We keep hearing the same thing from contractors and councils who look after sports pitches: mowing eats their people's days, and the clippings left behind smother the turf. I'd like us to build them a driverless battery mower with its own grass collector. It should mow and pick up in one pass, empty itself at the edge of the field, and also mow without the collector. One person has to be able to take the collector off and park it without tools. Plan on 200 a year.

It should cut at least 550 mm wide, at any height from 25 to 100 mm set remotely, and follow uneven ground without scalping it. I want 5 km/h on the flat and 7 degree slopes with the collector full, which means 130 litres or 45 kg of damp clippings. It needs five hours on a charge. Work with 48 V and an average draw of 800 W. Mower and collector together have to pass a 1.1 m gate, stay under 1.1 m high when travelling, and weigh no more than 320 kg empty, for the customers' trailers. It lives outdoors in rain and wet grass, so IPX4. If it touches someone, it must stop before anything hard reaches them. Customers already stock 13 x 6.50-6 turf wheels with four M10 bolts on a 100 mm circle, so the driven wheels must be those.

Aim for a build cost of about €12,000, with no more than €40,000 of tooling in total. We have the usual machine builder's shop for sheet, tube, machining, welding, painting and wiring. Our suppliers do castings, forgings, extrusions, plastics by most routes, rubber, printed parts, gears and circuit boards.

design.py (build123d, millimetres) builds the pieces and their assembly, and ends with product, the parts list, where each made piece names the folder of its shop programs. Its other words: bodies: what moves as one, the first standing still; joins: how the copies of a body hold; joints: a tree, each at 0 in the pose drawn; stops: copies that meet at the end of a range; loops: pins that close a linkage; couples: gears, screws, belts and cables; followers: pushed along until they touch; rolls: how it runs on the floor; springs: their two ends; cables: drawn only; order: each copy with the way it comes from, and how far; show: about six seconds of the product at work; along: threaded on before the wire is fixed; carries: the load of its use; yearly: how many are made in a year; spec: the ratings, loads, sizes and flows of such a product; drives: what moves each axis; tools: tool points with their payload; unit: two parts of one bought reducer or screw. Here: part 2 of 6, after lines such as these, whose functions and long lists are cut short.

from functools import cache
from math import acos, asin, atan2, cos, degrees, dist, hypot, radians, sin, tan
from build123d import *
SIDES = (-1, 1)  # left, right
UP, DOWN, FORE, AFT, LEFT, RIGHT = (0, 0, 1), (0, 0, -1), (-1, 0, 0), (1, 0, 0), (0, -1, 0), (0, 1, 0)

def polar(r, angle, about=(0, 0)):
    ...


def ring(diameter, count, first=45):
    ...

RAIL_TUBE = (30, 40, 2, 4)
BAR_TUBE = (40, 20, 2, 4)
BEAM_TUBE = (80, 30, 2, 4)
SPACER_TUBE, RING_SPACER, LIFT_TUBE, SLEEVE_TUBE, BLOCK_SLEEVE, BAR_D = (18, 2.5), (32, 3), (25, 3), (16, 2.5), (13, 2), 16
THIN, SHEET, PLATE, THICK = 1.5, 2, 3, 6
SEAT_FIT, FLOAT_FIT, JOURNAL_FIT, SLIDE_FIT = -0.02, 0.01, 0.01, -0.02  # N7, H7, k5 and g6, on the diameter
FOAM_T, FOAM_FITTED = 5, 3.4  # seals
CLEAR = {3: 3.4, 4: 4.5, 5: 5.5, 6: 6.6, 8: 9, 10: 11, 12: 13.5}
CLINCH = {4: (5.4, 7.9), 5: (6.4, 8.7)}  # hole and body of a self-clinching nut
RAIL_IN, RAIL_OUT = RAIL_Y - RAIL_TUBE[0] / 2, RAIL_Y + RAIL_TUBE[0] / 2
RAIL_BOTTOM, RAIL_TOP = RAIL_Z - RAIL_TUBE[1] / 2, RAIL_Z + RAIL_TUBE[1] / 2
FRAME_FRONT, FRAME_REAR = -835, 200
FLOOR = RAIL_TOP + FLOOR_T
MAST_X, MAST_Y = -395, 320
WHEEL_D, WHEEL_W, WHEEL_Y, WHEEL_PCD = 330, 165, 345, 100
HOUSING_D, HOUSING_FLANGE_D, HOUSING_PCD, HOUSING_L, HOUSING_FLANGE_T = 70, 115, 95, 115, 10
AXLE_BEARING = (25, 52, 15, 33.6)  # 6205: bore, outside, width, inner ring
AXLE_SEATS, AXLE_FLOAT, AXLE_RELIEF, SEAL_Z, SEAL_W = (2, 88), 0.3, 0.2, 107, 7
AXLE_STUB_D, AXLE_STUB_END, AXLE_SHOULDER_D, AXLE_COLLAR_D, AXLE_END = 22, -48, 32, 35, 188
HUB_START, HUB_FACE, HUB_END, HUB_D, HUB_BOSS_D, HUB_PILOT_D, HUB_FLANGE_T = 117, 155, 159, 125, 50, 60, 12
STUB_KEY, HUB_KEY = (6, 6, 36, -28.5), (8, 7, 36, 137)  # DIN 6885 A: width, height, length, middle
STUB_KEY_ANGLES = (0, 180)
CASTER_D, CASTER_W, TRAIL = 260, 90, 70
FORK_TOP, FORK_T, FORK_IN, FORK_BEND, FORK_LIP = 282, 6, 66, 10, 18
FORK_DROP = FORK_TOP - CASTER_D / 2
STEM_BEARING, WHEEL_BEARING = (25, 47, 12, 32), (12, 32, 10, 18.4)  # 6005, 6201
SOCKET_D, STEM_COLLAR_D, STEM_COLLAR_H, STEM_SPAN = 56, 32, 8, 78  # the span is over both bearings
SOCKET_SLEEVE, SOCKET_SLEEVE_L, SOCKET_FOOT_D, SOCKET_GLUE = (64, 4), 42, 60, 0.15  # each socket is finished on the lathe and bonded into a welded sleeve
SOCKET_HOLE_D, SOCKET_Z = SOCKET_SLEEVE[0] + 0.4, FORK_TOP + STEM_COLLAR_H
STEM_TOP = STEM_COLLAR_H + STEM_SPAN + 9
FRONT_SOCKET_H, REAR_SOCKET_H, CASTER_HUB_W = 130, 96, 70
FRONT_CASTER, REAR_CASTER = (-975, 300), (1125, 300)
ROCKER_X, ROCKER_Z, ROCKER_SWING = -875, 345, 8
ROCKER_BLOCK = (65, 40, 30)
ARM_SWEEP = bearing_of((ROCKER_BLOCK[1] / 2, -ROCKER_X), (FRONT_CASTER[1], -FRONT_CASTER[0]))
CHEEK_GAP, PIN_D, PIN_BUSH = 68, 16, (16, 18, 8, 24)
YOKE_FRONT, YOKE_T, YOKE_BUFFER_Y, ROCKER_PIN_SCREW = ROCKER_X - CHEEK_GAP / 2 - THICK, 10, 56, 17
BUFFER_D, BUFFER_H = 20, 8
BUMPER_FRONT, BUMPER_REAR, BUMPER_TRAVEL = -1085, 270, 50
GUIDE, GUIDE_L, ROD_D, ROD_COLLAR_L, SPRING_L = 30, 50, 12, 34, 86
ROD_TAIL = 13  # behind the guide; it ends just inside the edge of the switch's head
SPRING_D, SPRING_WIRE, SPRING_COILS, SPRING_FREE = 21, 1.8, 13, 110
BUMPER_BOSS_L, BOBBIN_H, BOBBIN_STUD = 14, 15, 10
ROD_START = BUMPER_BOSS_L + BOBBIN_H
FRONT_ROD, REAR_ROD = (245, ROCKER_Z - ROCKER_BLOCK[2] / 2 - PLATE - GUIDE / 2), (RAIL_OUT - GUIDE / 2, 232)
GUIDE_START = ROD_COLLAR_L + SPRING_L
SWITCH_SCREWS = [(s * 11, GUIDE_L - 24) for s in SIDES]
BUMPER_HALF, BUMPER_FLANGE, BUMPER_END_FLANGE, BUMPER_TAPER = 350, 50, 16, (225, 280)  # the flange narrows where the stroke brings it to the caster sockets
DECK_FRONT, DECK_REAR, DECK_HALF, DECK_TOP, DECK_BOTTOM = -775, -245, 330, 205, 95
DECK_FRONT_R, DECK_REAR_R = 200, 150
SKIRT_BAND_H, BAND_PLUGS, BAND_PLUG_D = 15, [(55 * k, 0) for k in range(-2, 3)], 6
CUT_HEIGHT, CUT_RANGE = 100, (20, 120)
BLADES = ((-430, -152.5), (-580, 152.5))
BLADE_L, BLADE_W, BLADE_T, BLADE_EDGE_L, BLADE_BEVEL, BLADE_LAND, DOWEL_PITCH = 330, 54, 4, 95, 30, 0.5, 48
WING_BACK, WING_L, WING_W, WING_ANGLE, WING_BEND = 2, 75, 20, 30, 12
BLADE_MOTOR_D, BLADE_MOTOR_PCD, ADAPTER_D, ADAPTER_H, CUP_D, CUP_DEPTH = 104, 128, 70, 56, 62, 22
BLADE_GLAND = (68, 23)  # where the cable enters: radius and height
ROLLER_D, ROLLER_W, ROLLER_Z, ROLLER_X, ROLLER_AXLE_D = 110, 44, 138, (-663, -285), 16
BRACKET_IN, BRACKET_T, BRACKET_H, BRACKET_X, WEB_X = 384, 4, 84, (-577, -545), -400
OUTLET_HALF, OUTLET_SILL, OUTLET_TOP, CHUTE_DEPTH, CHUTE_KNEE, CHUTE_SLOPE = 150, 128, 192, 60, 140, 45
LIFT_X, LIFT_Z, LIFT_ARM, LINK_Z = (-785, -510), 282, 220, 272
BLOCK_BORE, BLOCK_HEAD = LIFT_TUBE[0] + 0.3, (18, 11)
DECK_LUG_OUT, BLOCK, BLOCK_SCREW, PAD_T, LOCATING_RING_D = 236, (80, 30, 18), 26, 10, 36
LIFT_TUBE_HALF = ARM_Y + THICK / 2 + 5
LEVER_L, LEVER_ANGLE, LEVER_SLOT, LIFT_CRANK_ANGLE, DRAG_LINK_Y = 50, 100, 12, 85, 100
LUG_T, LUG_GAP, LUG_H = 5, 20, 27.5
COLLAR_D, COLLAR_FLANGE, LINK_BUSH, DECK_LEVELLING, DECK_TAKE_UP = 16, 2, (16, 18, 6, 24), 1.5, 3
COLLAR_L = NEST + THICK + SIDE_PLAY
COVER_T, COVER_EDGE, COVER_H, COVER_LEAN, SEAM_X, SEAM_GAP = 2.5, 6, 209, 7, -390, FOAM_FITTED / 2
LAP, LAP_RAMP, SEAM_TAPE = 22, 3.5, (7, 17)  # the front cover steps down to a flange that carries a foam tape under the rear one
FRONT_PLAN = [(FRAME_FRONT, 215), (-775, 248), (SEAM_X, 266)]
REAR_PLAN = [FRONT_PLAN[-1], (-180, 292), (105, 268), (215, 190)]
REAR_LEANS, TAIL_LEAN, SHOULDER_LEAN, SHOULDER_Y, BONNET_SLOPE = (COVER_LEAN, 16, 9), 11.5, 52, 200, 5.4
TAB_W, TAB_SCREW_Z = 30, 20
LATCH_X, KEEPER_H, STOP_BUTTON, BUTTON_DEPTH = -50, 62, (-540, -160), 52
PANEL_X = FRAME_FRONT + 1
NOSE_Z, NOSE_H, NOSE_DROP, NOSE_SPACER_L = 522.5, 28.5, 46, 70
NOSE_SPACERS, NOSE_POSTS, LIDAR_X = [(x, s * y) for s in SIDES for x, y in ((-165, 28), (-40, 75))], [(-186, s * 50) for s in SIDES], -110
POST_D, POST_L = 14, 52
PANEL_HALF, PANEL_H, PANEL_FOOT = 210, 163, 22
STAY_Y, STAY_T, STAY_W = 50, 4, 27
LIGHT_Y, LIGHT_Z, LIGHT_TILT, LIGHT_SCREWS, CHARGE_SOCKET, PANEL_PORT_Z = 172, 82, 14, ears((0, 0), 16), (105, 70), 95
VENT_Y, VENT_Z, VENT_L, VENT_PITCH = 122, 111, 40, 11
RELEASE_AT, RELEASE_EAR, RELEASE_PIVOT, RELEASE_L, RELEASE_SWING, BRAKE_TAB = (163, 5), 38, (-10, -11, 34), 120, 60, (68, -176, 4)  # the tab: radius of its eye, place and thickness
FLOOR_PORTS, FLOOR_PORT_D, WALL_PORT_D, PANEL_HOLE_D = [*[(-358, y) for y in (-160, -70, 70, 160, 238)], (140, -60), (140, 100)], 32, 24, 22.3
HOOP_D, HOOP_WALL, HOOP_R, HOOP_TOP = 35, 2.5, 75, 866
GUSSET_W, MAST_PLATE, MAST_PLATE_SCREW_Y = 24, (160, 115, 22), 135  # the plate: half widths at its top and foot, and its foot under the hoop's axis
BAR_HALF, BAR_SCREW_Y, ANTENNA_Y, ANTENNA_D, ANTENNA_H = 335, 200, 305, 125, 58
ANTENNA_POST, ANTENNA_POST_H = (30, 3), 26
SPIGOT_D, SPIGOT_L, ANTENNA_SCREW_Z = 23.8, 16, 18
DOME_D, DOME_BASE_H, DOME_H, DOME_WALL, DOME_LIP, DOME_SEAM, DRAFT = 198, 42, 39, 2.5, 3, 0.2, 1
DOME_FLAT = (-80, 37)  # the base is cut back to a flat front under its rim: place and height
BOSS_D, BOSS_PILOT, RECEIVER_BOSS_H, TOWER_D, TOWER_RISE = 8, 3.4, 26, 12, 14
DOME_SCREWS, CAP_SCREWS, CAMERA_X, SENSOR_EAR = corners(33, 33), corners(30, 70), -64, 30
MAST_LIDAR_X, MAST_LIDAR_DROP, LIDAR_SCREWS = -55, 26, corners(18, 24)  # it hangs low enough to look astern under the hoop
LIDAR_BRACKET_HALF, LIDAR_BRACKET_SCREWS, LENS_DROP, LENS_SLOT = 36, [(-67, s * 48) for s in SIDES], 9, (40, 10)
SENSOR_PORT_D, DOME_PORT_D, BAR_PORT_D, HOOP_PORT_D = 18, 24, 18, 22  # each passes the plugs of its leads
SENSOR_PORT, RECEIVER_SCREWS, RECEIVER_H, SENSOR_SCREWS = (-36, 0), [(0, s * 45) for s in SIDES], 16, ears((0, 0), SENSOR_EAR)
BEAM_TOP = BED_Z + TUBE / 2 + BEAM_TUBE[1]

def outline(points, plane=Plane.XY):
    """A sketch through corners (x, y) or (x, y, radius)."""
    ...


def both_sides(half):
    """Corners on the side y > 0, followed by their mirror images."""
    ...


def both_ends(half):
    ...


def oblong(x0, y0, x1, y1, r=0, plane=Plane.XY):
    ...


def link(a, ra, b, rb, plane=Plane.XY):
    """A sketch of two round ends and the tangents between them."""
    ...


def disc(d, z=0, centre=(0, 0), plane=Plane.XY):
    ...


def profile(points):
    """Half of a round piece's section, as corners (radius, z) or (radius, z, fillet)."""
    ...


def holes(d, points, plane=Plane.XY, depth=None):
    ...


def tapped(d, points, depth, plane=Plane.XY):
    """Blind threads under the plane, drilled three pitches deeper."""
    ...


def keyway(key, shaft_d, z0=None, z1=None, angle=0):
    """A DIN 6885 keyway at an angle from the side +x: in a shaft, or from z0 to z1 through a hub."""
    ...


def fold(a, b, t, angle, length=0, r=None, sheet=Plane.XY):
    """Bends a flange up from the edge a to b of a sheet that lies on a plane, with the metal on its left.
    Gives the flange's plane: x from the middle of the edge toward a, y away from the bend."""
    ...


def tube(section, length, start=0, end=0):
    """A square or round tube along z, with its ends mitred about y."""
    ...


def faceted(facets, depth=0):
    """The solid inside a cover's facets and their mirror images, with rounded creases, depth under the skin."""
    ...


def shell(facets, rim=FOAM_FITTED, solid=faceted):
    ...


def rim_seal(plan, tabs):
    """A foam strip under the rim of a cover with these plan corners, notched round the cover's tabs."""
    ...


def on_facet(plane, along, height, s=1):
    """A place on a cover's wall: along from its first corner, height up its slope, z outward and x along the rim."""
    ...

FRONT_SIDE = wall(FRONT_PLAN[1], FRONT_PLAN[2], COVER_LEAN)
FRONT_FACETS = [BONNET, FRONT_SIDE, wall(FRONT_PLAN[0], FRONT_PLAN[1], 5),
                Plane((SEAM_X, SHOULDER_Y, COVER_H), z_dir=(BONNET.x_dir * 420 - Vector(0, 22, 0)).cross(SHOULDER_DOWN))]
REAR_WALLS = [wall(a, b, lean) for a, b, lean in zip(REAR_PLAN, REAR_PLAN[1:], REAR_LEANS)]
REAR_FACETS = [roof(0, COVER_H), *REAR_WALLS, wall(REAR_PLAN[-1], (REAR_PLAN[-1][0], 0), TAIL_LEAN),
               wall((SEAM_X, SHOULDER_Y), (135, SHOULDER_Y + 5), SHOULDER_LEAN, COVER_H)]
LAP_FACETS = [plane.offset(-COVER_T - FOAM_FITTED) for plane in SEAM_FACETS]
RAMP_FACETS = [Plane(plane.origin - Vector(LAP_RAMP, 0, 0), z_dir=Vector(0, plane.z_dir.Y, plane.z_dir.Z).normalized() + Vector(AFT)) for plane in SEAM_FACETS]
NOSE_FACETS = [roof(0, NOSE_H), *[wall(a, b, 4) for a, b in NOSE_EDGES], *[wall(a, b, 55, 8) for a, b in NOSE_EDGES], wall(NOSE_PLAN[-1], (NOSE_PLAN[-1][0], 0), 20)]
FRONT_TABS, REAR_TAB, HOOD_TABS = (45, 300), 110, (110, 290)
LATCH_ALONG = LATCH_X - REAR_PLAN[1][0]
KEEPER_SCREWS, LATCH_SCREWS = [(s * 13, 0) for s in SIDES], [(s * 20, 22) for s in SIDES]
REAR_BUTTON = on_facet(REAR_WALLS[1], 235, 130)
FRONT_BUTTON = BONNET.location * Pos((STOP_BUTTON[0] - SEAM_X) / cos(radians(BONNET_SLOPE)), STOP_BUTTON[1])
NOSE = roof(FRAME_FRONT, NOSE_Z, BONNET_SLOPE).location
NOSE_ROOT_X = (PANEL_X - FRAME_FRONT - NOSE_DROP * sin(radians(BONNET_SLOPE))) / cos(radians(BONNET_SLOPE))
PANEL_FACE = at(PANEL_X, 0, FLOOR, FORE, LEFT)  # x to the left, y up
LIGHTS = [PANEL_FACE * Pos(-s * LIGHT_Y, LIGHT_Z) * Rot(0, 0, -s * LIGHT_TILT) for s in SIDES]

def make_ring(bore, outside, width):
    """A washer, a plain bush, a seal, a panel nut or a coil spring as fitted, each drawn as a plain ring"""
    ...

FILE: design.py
def axle_section():
    """M25 x 1.5 for the bearing nut and M16 for the hub nut. It is relieved between the bearings, and a cone leads the seal's lips onto the collar."""
    stub, r, collar, shoulder, end = (AXLE_STUB_D + SLIDE_FIT) / 2, (AXLE_BEARING[0] + JOURNAL_FIT) / 2, AXLE_COLLAR_D / 2, AXLE_SEATS[1] + AXLE_BEARING[2], HUB_END - 2
    waist, first, last = AXLE_BEARING[0] / 2 - AXLE_RELIEF, AXLE_SEATS[0] + AXLE_BEARING[2] + 2, AXLE_SEATS[1] - 2
    return [(0, AXLE_STUB_END), (stub - 1, AXLE_STUB_END), (stub, AXLE_STUB_END + 1), (stub, -9), (r - 1, -9), (r, -8), (r, first), (waist, first), (waist, last), (r, last), (r, shoulder),
            (AXLE_SHOULDER_D / 2, shoulder), (collar, SEAL_Z), (collar, HUB_START - 1), (collar - 1, HUB_START), (r, HUB_START), (r, end - 1), (r - 1, end), (8, end), (8, AXLE_END - 1.5), (6.5, AXLE_END), (0, AXLE_END)]


@cache
def make_axle():
    with BuildPart() as part:
        revolve(profile(axle_section()), Axis.Z)
        for angle in STUB_KEY_ANGLES:
            keyway(STUB_KEY, AXLE_STUB_D, angle=angle)
        keyway(HUB_KEY, AXLE_BEARING[0])
    return part.part


def spacer_section(section, length):
    """Faced tube that lies between the inner rings of two bearings, so that the clamping force passes the balls by."""
    d, t = section
    return [(d / 2 - t, 0), (d / 2, 0), (d / 2, length), (d / 2 - t, length)]


AXLE_SPACER = (RING_SPACER, AXLE_SEATS[1] - AXLE_SEATS[0] - AXLE_BEARING[2])
STEM_SPACER = (RING_SPACER, STEM_SPAN - 2 * STEM_BEARING[2])
HUB_SPACER = (SPACER_TUBE, CASTER_HUB_W - 2 * WHEEL_BEARING[2])


@cache
def make_spacer(section, length):
    with BuildPart() as part:
        revolve(profile(spacer_section(section, length)), Axis.Z)
    return part.part


def hub_section():
    bore, back = AXLE_BEARING[0] / 2 + 0.02, HUB_FACE - HUB_FLANGE_T
    return [(bore + 0.5, HUB_START), (HUB_BOSS_D / 2 - 1, HUB_START), (HUB_BOSS_D / 2, HUB_START + 1), (HUB_BOSS_D / 2, back), (HUB_D / 2, back), (HUB_D / 2, HUB_FACE), (HUB_PILOT_D / 2, HUB_FACE),
            (HUB_PILOT_D / 2, HUB_END - 1), (HUB_PILOT_D / 2 - 1, HUB_END), (bore, HUB_END), (bore, HUB_START + 0.5)]


@cache
def make_hub():
    with BuildPart() as part:
        revolve(profile(hub_section()), Axis.Z)
        keyway(HUB_KEY, AXLE_BEARING[0], HUB_START, HUB_END)
        holes(10, ring(WHEEL_PCD, 4))
    return part.part


@cache
def make_drive_rim():
    web = HUB_FACE + RAIL_OUT - WHEEL_Y
    with BuildPart() as part:
        revolve(profile([(HUB_PILOT_D / 2 + 0.1, web), (69, web), (69, -55), (73, -67), (83, -67), (83, -63), (76, -63), (76, 63), (83, 63), (83, 67), (73, 67, 2), (69, 50), (66, web + 3, 4),
                         (HUB_PILOT_D / 2 + 0.1, web + 3)]), Axis.Z)
        holes(CLEAR[10], ring(WHEEL_PCD, 4))
        extrude(disc(8, web + 3, (58, 0)), 22)  # valve
    return part.part


@cache
def make_drive_tyre():
    r, w = WHEEL_D / 2, WHEEL_W / 2
    with BuildPart() as part:
        revolve(profile(both_sides([(76, 63), (84, 63), (100, w, 25), (r, w, 32)])), Axis.Z)
        revolve(profile(both_sides([(76, 55), (87, 55), (104, w - 8, 17), (r - 11, w - 8, 24)])), Axis.Z, mode=Mode.SUBTRACT)
        for z in (-42, -14, 14, 42):
            revolve(profile([(r - 4, z - 2), (r + 1, z - 2), (r + 1, z + 2), (r - 4, z + 2)]), Axis.Z, mode=Mode.SUBTRACT)
        for s in SIDES:
            with PolarLocations(r, 36, 2.5 * s):
                with Locations((0, 0, s * 56)):
                    Box(9, 5, 82, mode=Mode.SUBTRACT)
    return part.part


@cache
def make_reducer_housing():
    with BuildPart() as part:
        revolve(profile([(HOUSING_D / 2 + 0.1, 0), (57.5, 0), (57.5, -22), (53, -26), (53, -70), (57.5, -72), (57.5, -80), (12.5, -80), (12.5, -56.1), (30.5, -56.1), (30.5, -13.9), (22.6, -13.9), (22.6, -9), (HOUSING_D / 2 + 0.1, -9)]), Axis.Z)
        holes(8, ring(HOUSING_PCD, 4), depth=18)
    return part.part


@cache
def make_reducer_output():
    with BuildPart() as part:
        extrude(disc(60.8, -56), 42)
        extrude(disc(45, -14), 4)
        holes(AXLE_STUB_D, [(0, 0)], Plane.XY.offset(-10), 40)
        holes(25, [(0, 0)], Plane.XY.offset(-56), 4)
        for angle in STUB_KEY_ANGLES:
            keyway(STUB_KEY, AXLE_STUB_D, -50, -10, angle)
    return part.part


@cache
def make_wheel_stator():
    with BuildPart() as part:
        revolve(profile([(7.1, -80), (57.5, -80), (57.5, -88), (52, -88), (52, -160), (7.1, -160), (7.1, -152), (29, -152), (29, -90), (7.1, -90)]), Axis.Z)
        extrude(oblong(-66, -14, -48, 14, 3, Plane.XY.offset(-140)), 34)  # socket
    return part.part


@cache
def make_wheel_rotor():
    with BuildPart() as part:
        revolve(profile([(0, -52.5), (12, -52.5), (12, -79), (7, -79), (7, -91), (28, -91), (28, -151), (7, -151), (7, -200), (0, -200)]), Axis.Z)
    return part.part


@cache
def make_wheel_brake():
    with BuildPart() as part:
        extrude(disc(90, -188), 28)
        holes(14.2, [(0, 0)], Plane.XY.offset(-160), 28)
        extrude(oblong(44, -5, BRAKE_TAB[0] + 7, 5, 2, Plane.XY.offset(BRAKE_TAB[1])), BRAKE_TAB[2])  # release tab; its few mm of travel are left out
    return part.part


@cache
def make_wheel_encoder():
    with BuildPart() as part:
        extrude(disc(50, -206), 18)
        holes(14.2, [(0, 0)], Plane.XY.offset(-188), 13)
    return part.part


# ---------------------------------------------------------------- casters: their origin lies on the fork's top


@cache
def make_fork():
    half, drop, front = FORK_IN - FORK_BEND, FORK_DROP - FORK_T - FORK_BEND, FORK_T + FORK_BEND - 40
    middle, top = (front + 40) / 2, Plane.XY.offset(-FORK_T)
    nose, tail = polar(22, 140, (TRAIL, drop)), polar(22, -18, (TRAIL, drop))
    with BuildPart() as part:
        extrude(oblong(front, -half, 40, half, plane=top), FORK_T)
        fold((front, half - FORK_T), (front, FORK_T - half), FORK_T, -90, FORK_LIP, FORK_BEND, top)
        for s in SIDES:
            leg = fold(*[(40, s * half), (front, s * half)][::s], FORK_T, -90, r=FORK_BEND, sheet=top)
            extrude(outline([(s * (x - middle), y) for x, y in ((front, 0), (40, 0), (40, 18), tail, nose, (-40, 28), (-40, 12))], leg), FORK_T)
            extrude(disc(44, 0, (s * (TRAIL - middle), drop), leg), FORK_T)
            holes(12.5, [(s * (TRAIL - middle), drop)], leg, 8)
            holes(8, [(s * (24 - middle), 20)], leg, 8)
        holes(STEM_BEARING[0] + 0.3, [(0, 0)], depth=8)
    return part.part


def stem_section():
    """M25 x 1.5 at its top for the nut that clamps both inner rings and their spacer."""
    r, top = (STEM_BEARING[0] + SLIDE_FIT) / 2, STEM_TOP
    return [(0, -FORK_T - 3), (r - 0.5, -FORK_T - 3), (r, -FORK_T - 2.5), (r, 0), (STEM_COLLAR_D / 2, 0), (STEM_COLLAR_D / 2, STEM_COLLAR_H), (r, STEM_COLLAR_H), (r, top - 1), (r - 1, top), (0, top)]


@cache
def make_stem():
    with BuildPart() as part:
        revolve(profile(stem_section()), Axis.Z)
    return part.part


SLEEVE_ZS = [z - SOCKET_SLEEVE_L / 2 for z in (ROCKER_Z, BEAM_TOP - BEAM_TUBE[1] / 2)]
FRONT_SOCKET, REAR_SOCKET = ((h, z - SOCKET_Z) for h, z in zip((FRONT_SOCKET_H, REAR_SOCKET_H), SLEEVE_ZS))


def socket_section(h, foot):
    """The wheel's load goes from the shoulder of its foot into the sleeve."""
    r, outer, seat, rim, width = SOCKET_D / 2 - SOCKET_GLUE, SOCKET_FOOT_D / 2, (STEM_BEARING[1] + SEAT_FIT) / 2, STEM_BEARING[1] / 2 - 2.5, STEM_BEARING[2]
    return [(seat + 0.5, 0), (outer - 0.5, 0), (outer, 0.5), (outer, foot), (r, foot), (r, h - 0.5), (r - 0.5, h), (seat + 0.5, h), (seat, h - 0.5), (seat, STEM_SPAN - width), (rim, STEM_SPAN - width), (rim, width),
            (seat, width), (seat, 0.5)]


@cache
def make_socket(h, foot):
    with BuildPart() as part:
        revolve(profile(socket_section(h, foot)), Axis.Z)
    return part.part


@cache
def make_socket_sleeve():
    with BuildPart() as part:
        tube(SOCKET_SLEEVE, SOCKET_SLEEVE_L)
    return part.part


@cache
def make_caster_rim():
    hub, seat = CASTER_HUB_W / 2, (WHEEL_BEARING[1] + SEAT_FIT) / 2
    with BuildPart() as part:
        revolve(profile(both_sides([(seat - 2, hub - WHEEL_BEARING[2]), (seat, hub - WHEEL_BEARING[2]), (seat, hub), (20, hub), (20, 12), (42, 12, 5), (50, 37, 3), (62, 37), (62, 34), (53, 34)])), Axis.Z)
    return part.part


@cache
def make_caster_tyre():
    r, w = CASTER_D / 2, CASTER_W / 2
    with BuildPart() as part:
        revolve(profile(both_sides([(53, 34), (63, 34), (76, w, 20), (r, w, 30)])), Axis.Z)
        revolve(profile(both_sides([(53, 28), (65, 28), (79, w - 6, 14), (r - 8, w - 6, 23)])), Axis.Z, mode=Mode.SUBTRACT)
        for z in (-22, -8, 8, 22):
            revolve(profile([(r - 3, z - 1.2), (r + 1, z - 1.2), (r + 1, z + 1.2), (r - 3, z + 1.2)]), Axis.Z, mode=Mode.SUBTRACT)
    return part.part


@cache
def make_wheel_spacer():
    with BuildPart() as part:
        tube(SPACER_TUBE, FORK_IN - CASTER_HUB_W / 2)
    return part.part


# ---------------------------------------------------------------- front axle and bumpers


def arm_length():
    return dist((ROCKER_X, ROCKER_BLOCK[1] / 2), FRONT_CASTER) - SOCKET_SLEEVE[0] / 2


@cache
def make_axle_plate():
    x, y, half = FRONT_CASTER[0] - ROCKER_X, FRONT_CASTER[1], 26
    with BuildPart() as part:
        extrude(outline(both_sides([(half, ROCKER_BLOCK[1] / 2, 40), (x + half, y), (x - half, y), (-half, ROCKER_BLOCK[1] / 2, 40)])), PLATE)
        for s in SIDES:
            extrude(disc(SOCKET_SLEEVE[0] + 12, 0, (x, s * y)), PLATE)
        holes(SOCKET_HOLE_D, [(x, s * y) for s in SIDES])
    return part.part


@cache
def make_axle_arm():
    w, h, t, r = RAIL_TUBE
    with BuildPart() as part:
        tube((h, w, t, r), arm_length(), start=ARM_SWEEP)
    return part.part


@cache
def make_rocker_block():
    length, w, h = ROCKER_BLOCK
    with BuildPart() as part:
        Box(w, h, length)
        holes(PIN_BUSH[1], [(0, 0)])
    return part.part


def rocker_pin_section():
    r, length = PIN_D / 2 - 0.01, CHEEK_GAP + 2 * THICK - 0.5
    return [(0, -length), (r - 1, -length), (r, 1 - length), (r, 0), (24, 0), (24, THICK - 1), (23, THICK), (0, THICK)]


@cache
def make_rocker_pin():
    with BuildPart() as part:
        revolve(profile(rocker_pin_section()), Axis.Z)
        holes(CLEAR[6], [(0, ROCKER_PIN_SCREW)])
    return part.part


@cache
def make_guide():
    with BuildPart() as part:
        extrude(oblong(-GUIDE / 2, -GUIDE / 2, GUIDE / 2, GUIDE / 2), GUIDE_L)
        holes(ROD_D + 2, [(0, 0)])
        tapped(3, SWITCH_SCREWS, 8, Plane.XZ.offset(GUIDE / 2))
    return part.part


def bumper_rod_section():
    """The spring's seat, the stop, and the groove of a DIN 6799 9 clip."""
    r, stop, groove = ROD_D / 2 - 0.05, GUIDE_START - BUMPER_TRAVEL, GUIDE_START + GUIDE_L
    return [(0, ROD_START), (11, ROD_START), (11, ROD_COLLAR_L), (8, ROD_COLLAR_L), (8, stop), (r, stop), (r, groove), (4.5, groove), (4.5, groove + 1.15), (r, groove + 1.15), (r, groove + ROD_TAIL - 1), (r - 1, groove + ROD_TAIL), (0, groove + ROD_TAIL)]


@cache
def make_bumper_rod():
    with BuildPart() as part:
        revolve(profile(bumper_rod_section()), Axis.Z)
        tapped(6, [(0, 0)], BOBBIN_STUD + 2, Plane((0, 0, ROD_START), z_dir=DOWN))
    return part.part


@cache
def make_bumper_boss():
    with BuildPart() as part:
        extrude(disc(BUFFER_D), BUMPER_BOSS_L)
        holes(6, [(0, 0)])
    return part.part


def make_spring():
    return make_ring(SPRING_D - 2 * SPRING_WIRE, SPRING_D, SPRING_L)


@cache
def make_front_bumper():
    """x across the mower, y up from the rods, z rearward."""
    half = BUMPER_HALF
    with BuildPart() as part:
        extrude(outline(both_ends([(FRONT_ROD[0] + 25, -17, 20), (half, 2, 4), (half, 30)])), PLATE)
        top = fold((half, 30), (-half, 30), PLATE, 90)
        extrude(outline(both_ends([(half, 0), (half, BUMPER_END_FLANGE, 8), (BUMPER_TAPER[1], BUMPER_END_FLANGE, 20), (BUMPER_TAPER[0], BUMPER_FLANGE, 20)]), top), PLATE)
    return part.part


@cache
def make_rear_bumper():
    half = RAIL_OUT + 19
    with BuildPart() as part:
        extrude(oblong(-half, -25, half, 25), PLATE)
        for s in SIDES:
            wing = fold((s * half, -s * 25), (s * half, s * 25), PLATE, 90)
            extrude(outline(both_ends([(25, 0), (25, 132, 6)]), wing), PLATE)
            fold((s * RAIL_IN, s * 25), (-s * RAIL_IN, s * 25), PLATE, 90, 19)
    return part.part


@cache
def make_bumper_switch():
    """In the guide's frame; its head lies beside the rod's tail."""
    with BuildPart() as part:
        extrude(oblong(-GUIDE / 2, SWITCH_SCREWS[0][1] - 6, GUIDE / 2, GUIDE_L + 26, 2, Plane.XZ.offset(GUIDE / 2)), 6)
        extrude(oblong(-8, GUIDE_L + 11, 8, GUIDE_L + 26, 2, Plane.XZ.offset(ROD_D / 2 + 4)), GUIDE / 2 - ROD_D / 2 - 4)
        holes(CLEAR[3], SWITCH_SCREWS, Plane.XZ)
    return part.part


# ---------------------------------------------------------------- deck and its lift


@cache
def make_deck_top():
    with BuildPart() as part:
        extrude(outline(both_sides([(DECK_FRONT, DECK_HALF, DECK_FRONT_R), (DECK_REAR, DECK_HALF, DECK_REAR_R)])), PLATE)
        holes(BLADE_MOTOR_D + 0.5, BLADES)
        holes(CLEAR[8], [(bx + x, by + y) for bx, by in BLADES for x, y in ring(BLADE_MOTOR_PCD, 4)])
    return part.part


def deck_skirt(radius, leg, height=DECK_TOP - PLATE - DECK_BOTTOM, proud=0):
    """x across the deck, y up from the skirt's middle, z toward the blades."""
    half, h = DECK_HALF - radius, height / 2
    extrude(oblong(-half, -h, half, h), PLATE)
    for s in SIDES:
        fold((s * half, -s * h), (s * half, s * h), PLATE, 90, leg, radius + proud - PLATE)


SKIRT_LEG = (DECK_REAR - DECK_FRONT - DECK_FRONT_R - DECK_REAR_R) / 2


@cache
def make_front_skirt():
    with BuildPart() as part:
        deck_skirt(DECK_FRONT_R, SKIRT_LEG)
    return part.part


@cache
def make_skirt_band():
    """Stiffens the front skirt's lower edge, and takes its wear."""
    with BuildPart() as part:
        deck_skirt(DECK_FRONT_R, SKIRT_LEG, SKIRT_BAND_H, PLATE)
        holes(BAND_PLUG_D, BAND_PLUGS, depth=4)  # for plug welds
    return part.part


SKIRT_Z = (DECK_TOP - PLATE + DECK_BOTTOM) / 2


@cache
def make_rear_skirt():
    with BuildPart() as part:
        deck_skirt(DECK_REAR_R, SKIRT_LEG)
        extrude(oblong(-OUTLET_HALF, OUTLET_SILL - SKIRT_Z, OUTLET_HALF, OUTLET_TOP - SKIRT_Z, 10), PLATE, mode=Mode.SUBTRACT)  # the outlet lies above the blades' wings
    return part.part


CHUTE_REACH = CHUTE_DEPTH - PLATE * (1 - cos(radians(CHUTE_SLOPE)))


@cache
def make_chute():
    """Turns what leaves the outlet down to the turf, and keeps hands and feet from it. x across the deck, y up from the knee, z forward"""
    with BuildPart() as part:
        extrude(oblong(-OUTLET_HALF, DECK_BOTTOM - CHUTE_KNEE, OUTLET_HALF, 0), PLATE)
        fold((OUTLET_HALF, 0), (-OUTLET_HALF, 0), PLATE, CHUTE_SLOPE, CHUTE_REACH / sin(radians(CHUTE_SLOPE)))
    return part.part


@cache
def make_chute_cheek():
    """x rearward from the skirt, y up from the ground"""
    rear = CHUTE_DEPTH + PLATE + 3
    with BuildPart() as part:
        extrude(outline([(0, DECK_BOTTOM), (rear, DECK_BOTTOM, 3), (rear, CHUTE_KNEE + 5, 8), (6, DECK_TOP, 3), (0, DECK_TOP)]), PLATE)
    return part.part


def roller_bracket(reach):
    """x from the foot toward the roller, y up from the bracket's middle, z toward the deck."""
    h, bend = BRACKET_H / 2, 2 * BRACKET_T
    extrude(outline(both_sides([(bend, h), (reach + 22, h, 14)])), BRACKET_T)
    fold((bend, h), (bend, -h), BRACKET_T, 90, BRACKET_IN - DECK_HALF - BRACKET_T)
    holes(CLEAR[10], [(reach, s * (DECK_TOP - h - ROLLER_Z)) for s in SIDES])  # two heights


@cache
def make_front_bracket():
    with BuildPart() as part:
        roller_bracket(BRACKET_X[0] - ROLLER_X[0])
    return part.part


@cache
def make_rear_bracket():
    with BuildPart() as part:
        roller_bracket(ROLLER_X[1] - BRACKET_X[1])
    return part.part


@cache
def make_bracket_web():
    with BuildPart() as part:
        extrude(oblong(0, -36, BRACKET_IN - DECK_HALF, 36), BRACKET_T)
    return part.part


def roller_section():
    r, bore = ROLLER_D / 2, ROLLER_AXLE_D / 2 + 0.15
    return [(bore, 0), (r, 0, 16), (r, ROLLER_W, 16), (14, ROLLER_W), (14, ROLLER_W - 6), (bore, ROLLER_W - 6)]


@cache
def make_roller():
    with BuildPart() as part:
        revolve(profile(roller_section()), Axis.Z)
    return part.part


def roller_axle_section():
    r, neck = ROLLER_AXLE_D / 2, ROLLER_W - 4.5
    return [(0, 0), (r - 0.5, 0), (r, 0.5), (r, neck), (12, neck), (12, neck + 4), (0, neck + 4)]


@cache
def make_roller_axle():
    with BuildPart() as part:
        revolve(profile(roller_axle_section()), Axis.Z)
        tapped(10, [(0, 0)], 20, Plane((0, 0, 0), z_dir=DOWN))
    return part.part


def deck_lug(dx, dy):
    """A lug with a slot that reaches dx and dy each way."""
    extrude(outline(both_ends([(22, DECK_TOP - LINK_Z), (15, 15, 14)])), THICK)
    extrude(link((-dx, -dy), 5.15, (dx, dy), 5.15), THICK, mode=Mode.SUBTRACT)


@cache
def make_deck_lug():
    """The slot sets the deck level."""
    with BuildPart() as part:
        deck_lug(0, DECK_LEVELLING)
    return part.part


@cache
def make_front_deck_lug():
    """The slot takes up the welder's error in the distance between the lugs."""
    with BuildPart() as part:
        deck_lug(DECK_TAKE_UP, 0)
    return part.part


BLADE_KEY = (6, 6, 22, CUT_HEIGHT + BLADE_T + 19 - DECK_TOP)
SPINDLE_SHOULDER = CUT_HEIGHT + BLADE_T + ADAPTER_H - CUP_DEPTH - DECK_TOP


@cache
def make_blade_stator():
    """Its origin lies on the deck's top."""
    r, nose = BLADE_MOTOR_D / 2, SPINDLE_SHOULDER + 3
    with BuildPart() as part:
        revolve(profile([(0, 37), (r, 37, 4), (r, 12), (75, 12), (75, 0), (r, 0), (r, nose + 22), (28, nose + 22), (28, nose), (13.1, nose), (13.1, -34), (36, -34), (36, 28), (0, 28)]), Axis.Z)
        with Locations((0, 0, 23)):
            with PolarLocations(r + 3, 24, 7.5):
                Box(12, 3, 24)
        extrude(disc(20, r - 2, (0, BLADE_GLAND[1]), Plane.YZ), BLADE_GLAND[0] - r + 2)
        holes(8, ring(BLADE_MOTOR_PCD, 4), depth=11)
    return part.part


@cache
def make_blade_rotor():
    end = SPINDLE_SHOULDER - 30
    with BuildPart() as part:
        revolve(profile([(0, 27), (35, 27), (35, -33), (13, -33), (13, SPINDLE_SHOULDER), (10, SPINDLE_SHOULDER), (10, end + 1), (9, end), (0, end)]), Axis.Z)
        keyway(BLADE_KEY, 20)
        holes(10, [(0, 0)], Plane.XY.offset(end), 26)
    return part.part


def adapter_section():
    """The cup keeps grass from winding round the spindle."""
    r, bore, floor = ADAPTER_D / 2, 10.01, ADAPTER_H - CUP_DEPTH
    return [(bore, 0), (r - 1, 0), (r, 1), (r, ADAPTER_H - 1), (r - 1, ADAPTER_H), (CUP_D / 2, ADAPTER_H), (CUP_D / 2, floor), (bore + 0.5, floor), (bore, floor - 0.5)]


DOWELS = [(0, s * DOWEL_PITCH / 2) for s in SIDES]


@cache
def make_blade_adapter():
    with BuildPart() as part:
        revolve(profile(adapter_section()), Axis.Z)
        keyway(BLADE_KEY, 20, 0, ADAPTER_H)
        holes(6, DOWELS)
    return part.part


@cache
def make_blade():
    """The wings behind its edges lift the grass and blow the clippings out toward the brush."""
    x, y, run = BLADE_W / 2, BLADE_L / 2, (BLADE_T - BLADE_LAND) / tan(radians(BLADE_BEVEL))
    half = [(x, y), (-WING_BACK, y), (-WING_BACK, y - WING_L - 12, 8), (-x, y - WING_L - 35, 20)]
    with BuildPart() as part:
        extrude(outline([(s * p[0], s * p[1], *p[2:]) for s in SIDES for p in half]), BLADE_T)
        for s in SIDES:
            fold((-s * WING_BACK, s * y), (-s * WING_BACK, s * (y - WING_L)), BLADE_T, WING_ANGLE, WING_W, WING_BEND)
        holes(10.5, [(0, 0)])
        holes(6.3, DOWELS)
        for s in SIDES:
            tip = Plane((0, s * y, 0), x_dir=(s, 0, 0), z_dir=(0, -s, 0))
            extrude(outline([(x, BLADE_LAND), (x, BLADE_T), (x - run, BLADE_T)], tip), BLADE_EDGE_L, mode=Mode.SUBTRACT)
    return part.part


@cache
def make_lift_tube():
    with BuildPart() as part:
        tube(LIFT_TUBE, 2 * LIFT_TUBE_HALF)
    return part.part


@cache
def make_lift_arm():
    with BuildPart() as part:
        extrude(link((0, 0), 21, (LIFT_ARM, 0), 16), THICK)
        holes(LIFT_TUBE[0] + 0.3, [(0, 0)])
        holes(LINK_BUSH[1], [(LIFT_ARM, 0)])
    return part.part


@cache
def make_lift_lever():
    """The slot lets the deck ride up over a bump."""
    with BuildPart() as part:
        extrude(outline([(-21, -22, 20), (LEVER_L + 13, -LEVER_SLOT - 13, 12), (LEVER_L + 13, 14, 12), (-21, 22, 20)]), LUG_T)
        holes(LIFT_TUBE[0] + 0.3, [(0, 0)])
        extrude(link((LEVER_L, 0), 5.1, (LEVER_L, -LEVER_SLOT), 5.1), LUG_T, mode=Mode.SUBTRACT)
    return part.part


@cache
def make_lift_crank():
    with BuildPart() as part:
        extrude(link((0, 0), 19, (LEVER_L, 0), 12), THICK)
        holes(LIFT_TUBE[0] + 0.3, [(0, 0)])
        holes(10.2, [(LEVER_L, 0)])
    return part.part


@cache
def make_locating_ring():
    """One on each side of the left bearing block holds a lift tube lengthwise."""
    with BuildPart() as part:
        extrude(disc(LOCATING_RING_D), PLATE)
        holes(LIFT_TUBE[0] + 0.3, [(0, 0)])
    return part.part


@cache
def make_bearing_half():
    """Its origin lies on the split."""
    length, w, h = BLOCK
    with BuildPart() as part:
        extrude(oblong(-length / 2, -w / 2, length / 2, w / 2), h)
        holes(BLOCK_BORE, [(0, 0)], Plane.XZ)
        holes(BLOCK_SLEEVE[0] + 0.2, [(s * BLOCK_SCREW, 0) for s in SIDES])
        holes(BLOCK_HEAD[0], [(s * BLOCK_SCREW, 0) for s in SIDES], Plane.XY.offset(h), BLOCK_HEAD[1])
    return part.part


@cache
def make_sleeve(section, length):
    """Keeps a bolt from crushing a tube or a plastic block."""
    with BuildPart() as part:
        tube(section, length)
    return part.part


def collar_section():
    r = COLLAR_D / 2 - 0.01
    return [(5.1, 0), (r - 0.5, 0), (r, 0.5), (r, COLLAR_L), (12, COLLAR_L), (12, COLLAR_L + COLLAR_FLANGE), (5.1, COLLAR_L + COLLAR_FLANGE)]


@cache
def make_pivot_collar():
    with BuildPart() as part:
        revolve(profile(collar_section()), Axis.Z)
    return part.part


@cache
def make_actuator_case(length):
    """z from its rear eye toward the rod, y along the pins."""
    with BuildPart() as part:
        extrude(outline(both_ends([(11, -11, 10), (11, 18)]), Plane.XZ), 9, both=True)
        extrude(oblong(-20, -20, 20, 58, 16, Plane.XY.offset(18)), 42)
        extrude(disc(32, 60), length - 60)
        extrude(disc(36, 60, (0, 38)), 100)
        holes(18.1, [(0, 0)], Plane.XY.offset(length), length - 60)
        holes(10.05, [(0, 0)], Plane.XZ)
    return part.part


@cache
def make_actuator_rod(length):
    """Its origin lies in its eye."""
    with BuildPart() as part:
        extrude(disc(18, 11), -length - 11)
        holes(10.05, [(0, 0)], Plane.XZ)
    return part.part


# ---------------------------------------------------------------- covers, nose and mast


def lapped(facets, depth=0):
    """The solid inside the front cover: it ramps down at the seam to a flange, which is a gutter under the rear cover's edge."""
    with BuildPart() as body:
        add(faceted(LAP_FACETS, depth))
        split(bisect_by=Plane.YZ.offset(SEAM_X - 12))
        add(faceted([*facets, *RAMP_FACETS], depth))
    return body.part


@cache
def make_front_cover():
    with BuildPart() as part:
        shell(FRONT_FACETS, solid=lapped)
        split(bisect_by=Plane.YZ.offset(FRAME_FRONT))
        split(bisect_by=Plane.YZ.offset(SEAM_X + LAP), keep=Keep.BOTTOM)
        for place in (on_facet(FRONT_SIDE, along, TAB_SCREW_Z, s) for s in SIDES for along in FRONT_TABS):
            holes(CLEAR[5], [(0, 0)], Plane(place), 6)
        holes(PANEL_HOLE_D, [(0, 0)], Plane(FRONT_BUTTON), 6)
    return part.part

@cache
def make_rear_cover():
    with BuildPart() as part:
        shell(REAR_FACETS)
        split(bisect_by=Plane.YZ.offset(SEAM_X + SEAM_GAP))
        for s in SIDES:
            holes(CLEAR[4], KEEPER_SCREWS, Plane(on_facet(REAR_WALLS[1], LATCH_ALONG, KEEPER_H, s)), 6)
        holes(PANEL_HOLE_D, [(0, 0)], Plane(REAR_BUTTON), 6)  # second stop button
    return part.part


@cache
def make_seam_seal():
    """Stuck flat on the front cover's flange, from floor seal to floor seal; the rear cover comes down on it"""
    with BuildPart() as part:
        add(faceted(LAP_FACETS, -FOAM_T))
        add(faceted(LAP_FACETS), mode=Mode.SUBTRACT)
        extrude(oblong(SEAM_X + SEAM_TAPE[0], -300, SEAM_X + SEAM_TAPE[1], 300, plane=Plane.XY.offset(FOAM_T)), COVER_H, mode=Mode.INTERSECT)
    return part.part


@cache
def make_floor_seal():
    ahead = [2 * a - b for a, b in zip(*FRONT_PLAN[:2])]
    with BuildPart() as part:
        rim_seal([ahead, FRONT_PLAN[1], *REAR_PLAN], [*[(FRONT_SIDE, along) for along in FRONT_TABS], (REAR_WALLS[0], REAR_TAB)])
        extrude(oblong(FRAME_FRONT - 1, -PANEL_HALF, PANEL_X + PANEL_FOOT, PANEL_HALF), FOAM_T, mode=Mode.SUBTRACT)
        split(bisect_by=Plane.YZ.offset(FRAME_FRONT))
    return part.part


@cache
def make_nose_cap():
    with BuildPart() as part:
        shell(NOSE_FACETS, 0.1)
        holes(CLEAR[4], NOSE_SPACERS)
    return part.part


def stay_corner(x, z):
    """A point of the nose, seen from the side and measured from the foot of the front panel."""
    point = (NOSE * Pos(x, 0, z)).position
    return point.X - PANEL_X, point.Z - FLOOR


@cache
def make_nose_stay():
    """It stands on the floor behind the front panel, passes through the panel and carries the nose."""
    under, tip = SHEET - NOSE_DROP, -170
    with BuildPart() as part:
        extrude(outline([(SHEET, 3 * SHEET), (4 * SHEET + 0.5, SHEET), (4 * SHEET + 0.5, 0), (SHEET + STAY_W, 0), (SHEET + STAY_W, stay_corner(0, -9)[1], 15),
                         stay_corner(-30, -9), (*stay_corner(tip, under + 12), 5), stay_corner(tip, under), stay_corner(NOSE_ROOT_X + SHEET + 0.2, under)]), STAY_T)
    return part.part


@cache
def make_front_panel():
    """x to the left, y up from the floor, z forward from its face."""
    back, foot = Plane.XY.offset(-SHEET), 2 * SHEET
    with BuildPart() as part:
        extrude(outline(both_ends([(PANEL_HALF, foot), (PANEL_HALF, 14), (196, PANEL_H, 8)]), back), SHEET)
        flange = fold((-PANEL_HALF, foot), (PANEL_HALF, foot), SHEET, -90, PANEL_FOOT - foot, sheet=back)
        for s in SIDES:
            left, right = s * STAY_Y - STAY_T / 2 - 0.2, s * STAY_Y + STAY_T / 2 + 0.2
            extrude(oblong(left, stay_corner(NOSE_ROOT_X, SHEET - NOSE_DROP)[1] - 0.5, right, PANEL_H), -SHEET, mode=Mode.SUBTRACT)
            extrude(oblong(left, foot, right, PANEL_FOOT, plane=flange), SHEET, mode=Mode.SUBTRACT)
        for light in LIGHTS:
            place = Plane(PANEL_FACE.inverse() * light)
            holes(CLINCH[4][0], LIGHT_SCREWS, place, 4)
            holes(8, [(0, 0)], place, 4)
        for x, y in ((s * VENT_Y, VENT_Z + VENT_PITCH * k) for s in SIDES for k in (-1, 0, 1)):
            extrude(link((x - VENT_L / 2, y), 2, (x + VENT_L / 2, y), 2), -SHEET, mode=Mode.SUBTRACT)  # vents
        holes(WALL_PORT_D, [(0, PANEL_PORT_Z)], depth=4)
        holes(PANEL_HOLE_D, [(s * CHARGE_SOCKET[0], CHARGE_SOCKET[1]) for s in SIDES], depth=4)
    return part.part


@cache
def make_vent_membrane():
    """Behind the vents; it passes air and no water"""
    with BuildPart() as part:
        extrude(oblong(-28, -19, 28, 19, 4), 0.5)
    return part.part


@cache
def make_panel_seal():
    """On the front panel's back, it stands out round the rim against the cover. x across the mower, y up from the floor"""
    edge = lambda d: [(PANEL_HALF + 4.5 - d, FOAM_T), (197.5 - d, PANEL_H + 3 - d, 8)]
    with BuildPart() as part:
        extrude(outline(both_ends(edge(0))), FOAM_T)
        extrude(outline(both_ends(edge(12))), FOAM_T, mode=Mode.SUBTRACT)
        for s in SIDES:
            extrude(oblong(s * STAY_Y - STAY_T / 2, 0, s * STAY_Y + STAY_T / 2, stay_corner(0, -9)[1] + 0.5), FOAM_T, mode=Mode.SUBTRACT)
    return part.part


@cache
def make_nose_bracket():
    base, front, rear = Plane.XY.offset(-NOSE_DROP), (-202, 62), (NOSE_ROOT_X, 113)
    along = lambda k: (front[0] + k * (rear[0] - front[0]), front[1] + k * (rear[1] - front[1]))
    with BuildPart() as part:
        extrude(outline(both_sides([front, rear]), base), SHEET)
        fold((front[0], front[1] - 2), (front[0], 2 - front[1]), SHEET, 90, 40, sheet=base)
        fold(along(0.98), along(0.01), SHEET, 90, 40, sheet=base)
        fold(*[(x, -y) for x, y in (along(0.01), along(0.98))], SHEET, 90, 40, sheet=base)
        holes(CLINCH[4][0], NOSE_SPACERS, base, 4)
        holes(CLEAR[5], NOSE_POSTS, base, 4)
        holes(CLEAR[3], [(LIDAR_X + x, y) for x, y in LIDAR_SCREWS], base, 4)
    return part.part


def guard_post_section():
    return [(0, -POST_L), (POST_D / 2 - 2, -POST_L), (POST_D / 2, 2 - POST_L), (POST_D / 2, 0), (0, 0)]


@cache
def make_guard_post():
    with BuildPart() as part:
        revolve(profile(guard_post_section()), Axis.Z)
        tapped(5, [(0, 0)], 12)
    return part.part


@cache
def make_lidar():
    with BuildPart() as part:
        extrude(oblong(-32.5, -32.5, 32.5, 32.5, 8), 36)
        revolve(profile([(0, 36), (23, 36), (23, 60, 22), (0, 60)]), Axis.Z)
        holes(3, LIDAR_SCREWS, depth=6)
    return part.part


@cache
def make_light():
    with BuildPart() as part:
        extrude(oblong(-11, -52, 11, 52, 3), 9)
        extrude(link(LIGHT_SCREWS[0], 5, LIGHT_SCREWS[1], 5), 2)
        holes(CLEAR[4], LIGHT_SCREWS)
    return part.part


@cache
def make_stop_button():
    with BuildPart() as part:
        revolve(profile([(0, -BUTTON_DEPTH), (6, -BUTTON_DEPTH), (6, -42), (11, -42), (11, 0), (15, 0), (15, 6), (10, 6), (10, 11), (20, 11), (20, 21, 7), (0, 21)]), Axis.Z)
    return part.part


@cache
def make_panel_socket(d, height):
    with BuildPart() as part:
        revolve(profile([(0, -24), (d / 2, -24), (d / 2, 0), (d / 2 + 5, 0), (d / 2 + 5, 4), (d / 2 + 2, 4), (d / 2 + 2, height, 2), (0, height)]), Axis.Z)
    return part.part


@cache
def make_key_switch():
    with BuildPart() as part:
        revolve(profile([(0, -24), (11, -24), (11, 0), (15, 0), (15, 8, 2), (0, 8)]), Axis.Z)
        extrude(oblong(-2, -12, 2, 12, 1, Plane.XY.offset(8)), 12)
    return part.part


@cache
def make_keeper():
    with BuildPart() as part:
        extrude(oblong(-19, -7, 19, 7, 2), 18)
        extrude(oblong(-6, -7, 6, 7, plane=Plane.XY.offset(4)), 14, mode=Mode.SUBTRACT)
        holes(4, KEEPER_SCREWS, depth=12)
    return part.part


@cache
def make_latch():
    """A rubber draw latch with a T handle; y outward, z up from the floor. It is 8 shorter when free, and is drawn as hooked"""
    strap = Plane((0, 11, 3), x_dir=AFT, z_dir=(0, -sin(radians(REAR_LEANS[1])), cos(radians(REAR_LEANS[1]))))
    seat = KEEPER_H + 7 + 11 * sin(radians(REAR_LEANS[1])) - 3 * cos(radians(REAR_LEANS[1]))
    with BuildPart() as part:
        extrude(oblong(-27, 3, 27, 29, 4), 3)
        extrude(oblong(-11, 3, 11, 20, 2), 16)
        extrude(oblong(-5.9, -5, 5.9, 5, 2, strap), seat + 24)
        extrude(oblong(-10, -6, 10, 7, 4, strap.offset(seat)), 9)
        extrude(link((-24, 1), 6, (24, 1), 6, strap.offset(seat + 22)), 9)
        holes(CLEAR[4], LATCH_SCREWS, depth=4)
    return part.part


@cache
def make_hoop():
    top = HOOP_TOP - HOOP_D / 2 - RAIL_TOP
    with BuildPart() as part:
        with BuildLine():
            FilletPolyline((0, -MAST_Y, 0), (0, -MAST_Y, top), (0, MAST_Y, top), (0, MAST_Y, 0), radius=HOOP_R)
        with BuildSketch():
            with Locations((0, -MAST_Y)):
                Circle(HOOP_D / 2)
                Circle(HOOP_D / 2 - HOOP_WALL, mode=Mode.SUBTRACT)
        sweep()
        holes(HOOP_PORT_D, [(0, 0)], Plane.XY.offset(top + HOOP_D / 2), 10)
        holes(CLEAR[6], [(s * MAST_PLATE_SCREW_Y, top) for s in SIDES], Plane.YZ.offset(HOOP_D / 2), 5)
    return part.part


@cache
def make_mast_plate():
    """x across the mower, y up from the hoop's axis."""
    top, foot, drop = MAST_PLATE
    with BuildPart() as part:
        extrude(outline(both_ends([(foot, -drop, 10), (top, 2, 10), (top, HOOP_D / 2 + BAR_TUBE[1] - 1, 3)])), PLATE)
        holes(CLEAR[6], [(s * MAST_PLATE_SCREW_Y, 0) for s in SIDES])
    return part.part


@cache
def make_top_bar():
    with BuildPart() as part:
        tube(BAR_TUBE, 2 * BAR_HALF)
        holes(BAR_PORT_D, [(0, BAR_HALF)], Plane.XZ)
        holes(DOME_PORT_D, [(0, BAR_HALF)], Plane.XZ.offset(BAR_TUBE[1] / 2), 4)
        holes(BAR_PORT_D, [(0, BAR_HALF + s * ANTENNA_Y) for s in SIDES], Plane.XZ.offset(BAR_TUBE[1] / 2), 4)
        holes(CLEAR[6], [(0, BAR_HALF + s * BAR_SCREW_Y) for s in SIDES], Plane.XZ.offset(BAR_TUBE[1] / 2), 4)  # mounts for accessories, each closed by its screw
    return part.part


@cache
def make_antenna_post():
    """The antenna drops in without turning and a set screw holds it; its lead runs on inside the bar."""
    with BuildPart() as part:
        tube(ANTENNA_POST, ANTENNA_POST_H)
        holes(5, [(0, ANTENNA_SCREW_Z)], Plane.XZ.offset(ANTENNA_POST[0] / 2), 6)
    return part.part


@cache
def make_antenna():
    r = ANTENNA_D / 2
    with BuildPart() as part:
        with BuildSketch(Plane.XZ):
            with BuildLine():
                Polyline((0, ANTENNA_H), (0, 0), (24, 0), (34, 12), (r - 3, 21), (r, 25), (r, 29))
                Spline((r, 29), (r - 22, 46), (0, ANTENNA_H), tangents=((-0.4, 1), (-1, 0)))
            make_face()
        revolve(axis=Axis.Z)
        extrude(disc(SPIGOT_D), -SPIGOT_L)
    return part.part


@cache
def make_dome_plate():
    with BuildPart() as part:
        extrude(oblong(-90, -58, 58, 58, 20), PLATE)
        holes(DOME_PORT_D, [(0, 0)])
        holes(SENSOR_PORT_D, [SENSOR_PORT])
        holes(CLEAR[4], DOME_SCREWS)
        holes(CLINCH[4][0], [*[(CAMERA_X, s * SENSOR_EAR) for s in SIDES], *LIDAR_BRACKET_SCREWS])
    return part.part


@cache
def make_lidar_bracket():
    """A box round the camera, open at its back; the mast's lidar hangs under its floor."""
    half, bend, front, (slot_l, slot_h) = LIDAR_BRACKET_HALF, 2 * SHEET, -31, LENS_SLOT
    ear_x, ear_y = LIDAR_BRACKET_SCREWS[1][0] - MAST_LIDAR_X, LIDAR_BRACKET_SCREWS[1][1]
    rise, lens = MAST_LIDAR_DROP - 2 * bend, MAST_LIDAR_DROP - LENS_DROP - bend
    with BuildPart() as part:
        extrude(outline(both_sides([(front, half), (-front, half, 5)])), SHEET)
        face = fold((front, half - 1), (front, 1 - half), SHEET, 90, rise + SHEET)
        extrude(oblong(-slot_l / 2, lens - slot_h / 2, slot_l / 2, MAST_LIDAR_DROP, 3, face), SHEET, mode=Mode.SUBTRACT)
        for s in SIDES:
            side = fold((ear_x + s * 16, s * half), (ear_x - s * 16, s * half), SHEET, 90, rise)
            ear = fold((16, rise), (-16, rise), SHEET, -90, 13, sheet=side)
            holes(CLEAR[4], [(0, ear_y - half - bend - SHEET)], ear, 3)
        holes(CLEAR[3], LIDAR_SCREWS)
    return part.part


def dome_base_inside():
    r, t = DOME_D / 2, DOME_WALL
    return [(r - t, DOME_BASE_H + DOME_LIP), (r - t - 0.3, 32, 6), (r - 13, 20 + t), (56 - t, 17 + t), (55.5 - t, t), (0, t)]


def dome_flat(depth):
    """The notch in the dome base's front, grown by depth."""
    x, z = DOME_FLAT[0] + depth, DOME_FLAT[1] + depth
    with BuildPart() as notch:
        extrude(outline([(-DOME_D, 0), (x + z * tan(radians(2 * DRAFT)), 0), (x, z, 1.5 + depth), (-DOME_D, z)], Plane.XZ), DOME_D / 2, both=True)
    return notch.part


def dome_base_room():
    with BuildPart() as room:
        revolve(profile([(0, DOME_BASE_H + DOME_LIP), *dome_base_inside()]), Axis.Z)
        add(dome_flat(DOME_WALL), mode=Mode.SUBTRACT)
    return room.part


def cone(d, z0, z1, spot, mode=Mode.ADD):
    """A boss or core pin that is d across at z0 and tapers toward z1."""
    with Locations((*spot, (z0 + z1) / 2)):
        ends = d / 2, d / 2 - abs(z1 - z0) * tan(radians(DRAFT))
        Cone(*(ends if z1 > z0 else ends[::-1]), abs(z1 - z0), mode=mode)


@cache
def make_dome_base():
    r, t, h = DOME_D / 2, DOME_WALL, DOME_BASE_H
    with BuildPart() as part:
        revolve(profile([(0, 0), (55.5, 0), (56, 17), (r - 12, 20), (r - 0.3, 31, 8), (r, h), (r - t / 2 - 0.15, h), (r - t / 2 - 0.4, h + DOME_LIP), (0, h + DOME_LIP)]), Axis.Z)
        add([dome_flat(0), dome_base_room()], mode=Mode.SUBTRACT)
        for spot in DOME_SCREWS:
            cone(BOSS_D + 1, t, 15, spot)
            cone(BOSS_PILOT + 0.2, 0, 12.5, spot, Mode.SUBTRACT)
        for spot in RECEIVER_SCREWS:
            cone(BOSS_D + 1, t, RECEIVER_BOSS_H, spot)
            cone(BOSS_PILOT + 0.3, RECEIVER_BOSS_H, t + 2, spot, Mode.SUBTRACT)
        for spot in CAP_SCREWS:
            cone(TOWER_D + 2 * t, 20, h + TOWER_RISE, spot)
            cone(TOWER_D + 0.2, 15, h + TOWER_RISE - t, spot, Mode.SUBTRACT)
        holes(CLEAR[4], CAP_SCREWS)
        holes(DOME_PORT_D + 6.2, [(0, 0)])  # the grommets' lips fill these holes
        holes(SENSOR_PORT_D + 2.2, [SENSOR_PORT], depth=5)
    return part.part


def dome_section(depth):
    r, h = DOME_D / 2 - depth, DOME_H - depth
    with BuildSketch(Plane.XZ) as sketch:
        with BuildLine():
            Polyline((0, h), (0, 0), (r, 0), (r - 0.2, 6))
            Spline((r - 0.2, 6), (r - 22, h - 11), (0, h), tangents=((-0.04, 1), (-1, 0)))
        make_face()
    return sketch.sketch


@cache
def make_dome():
    with BuildPart() as part:
        revolve(dome_section(0), Axis.Z)
        revolve(dome_section(DOME_WALL), Axis.Z, mode=Mode.SUBTRACT)
        cone(DOME_D - DOME_WALL + 0.3, 0, DOME_LIP + 0.3, (0, 0), Mode.SUBTRACT)  # laps over the base's lip
        for spot in CAP_SCREWS:
            cone(BOSS_D + 1, 27, TOWER_RISE - DOME_SEAM, spot)
            cone(BOSS_PILOT + 0.2, TOWER_RISE - DOME_SEAM, TOWER_RISE + 11.5, spot, Mode.SUBTRACT)
    return part.part


# ---------------------------------------------------------------- bought electrics, each with two ears


def eared(length, w, h, ear, r=3):
    extrude(oblong(-length / 2, -w / 2, length / 2, w / 2, r), h)
    extrude(oblong(-ear - 7, -9, ear + 7, 9, 3), 3)
    holes(CLEAR[4], [(s * ear, 0) for s in SIDES])


def fins(length, w, h, count):
    with Locations((0, 0, h)):
        with GridLocations(0, w / count, 1, count):
            Box(length, w / count / 2, 16, mode=Mode.SUBTRACT)
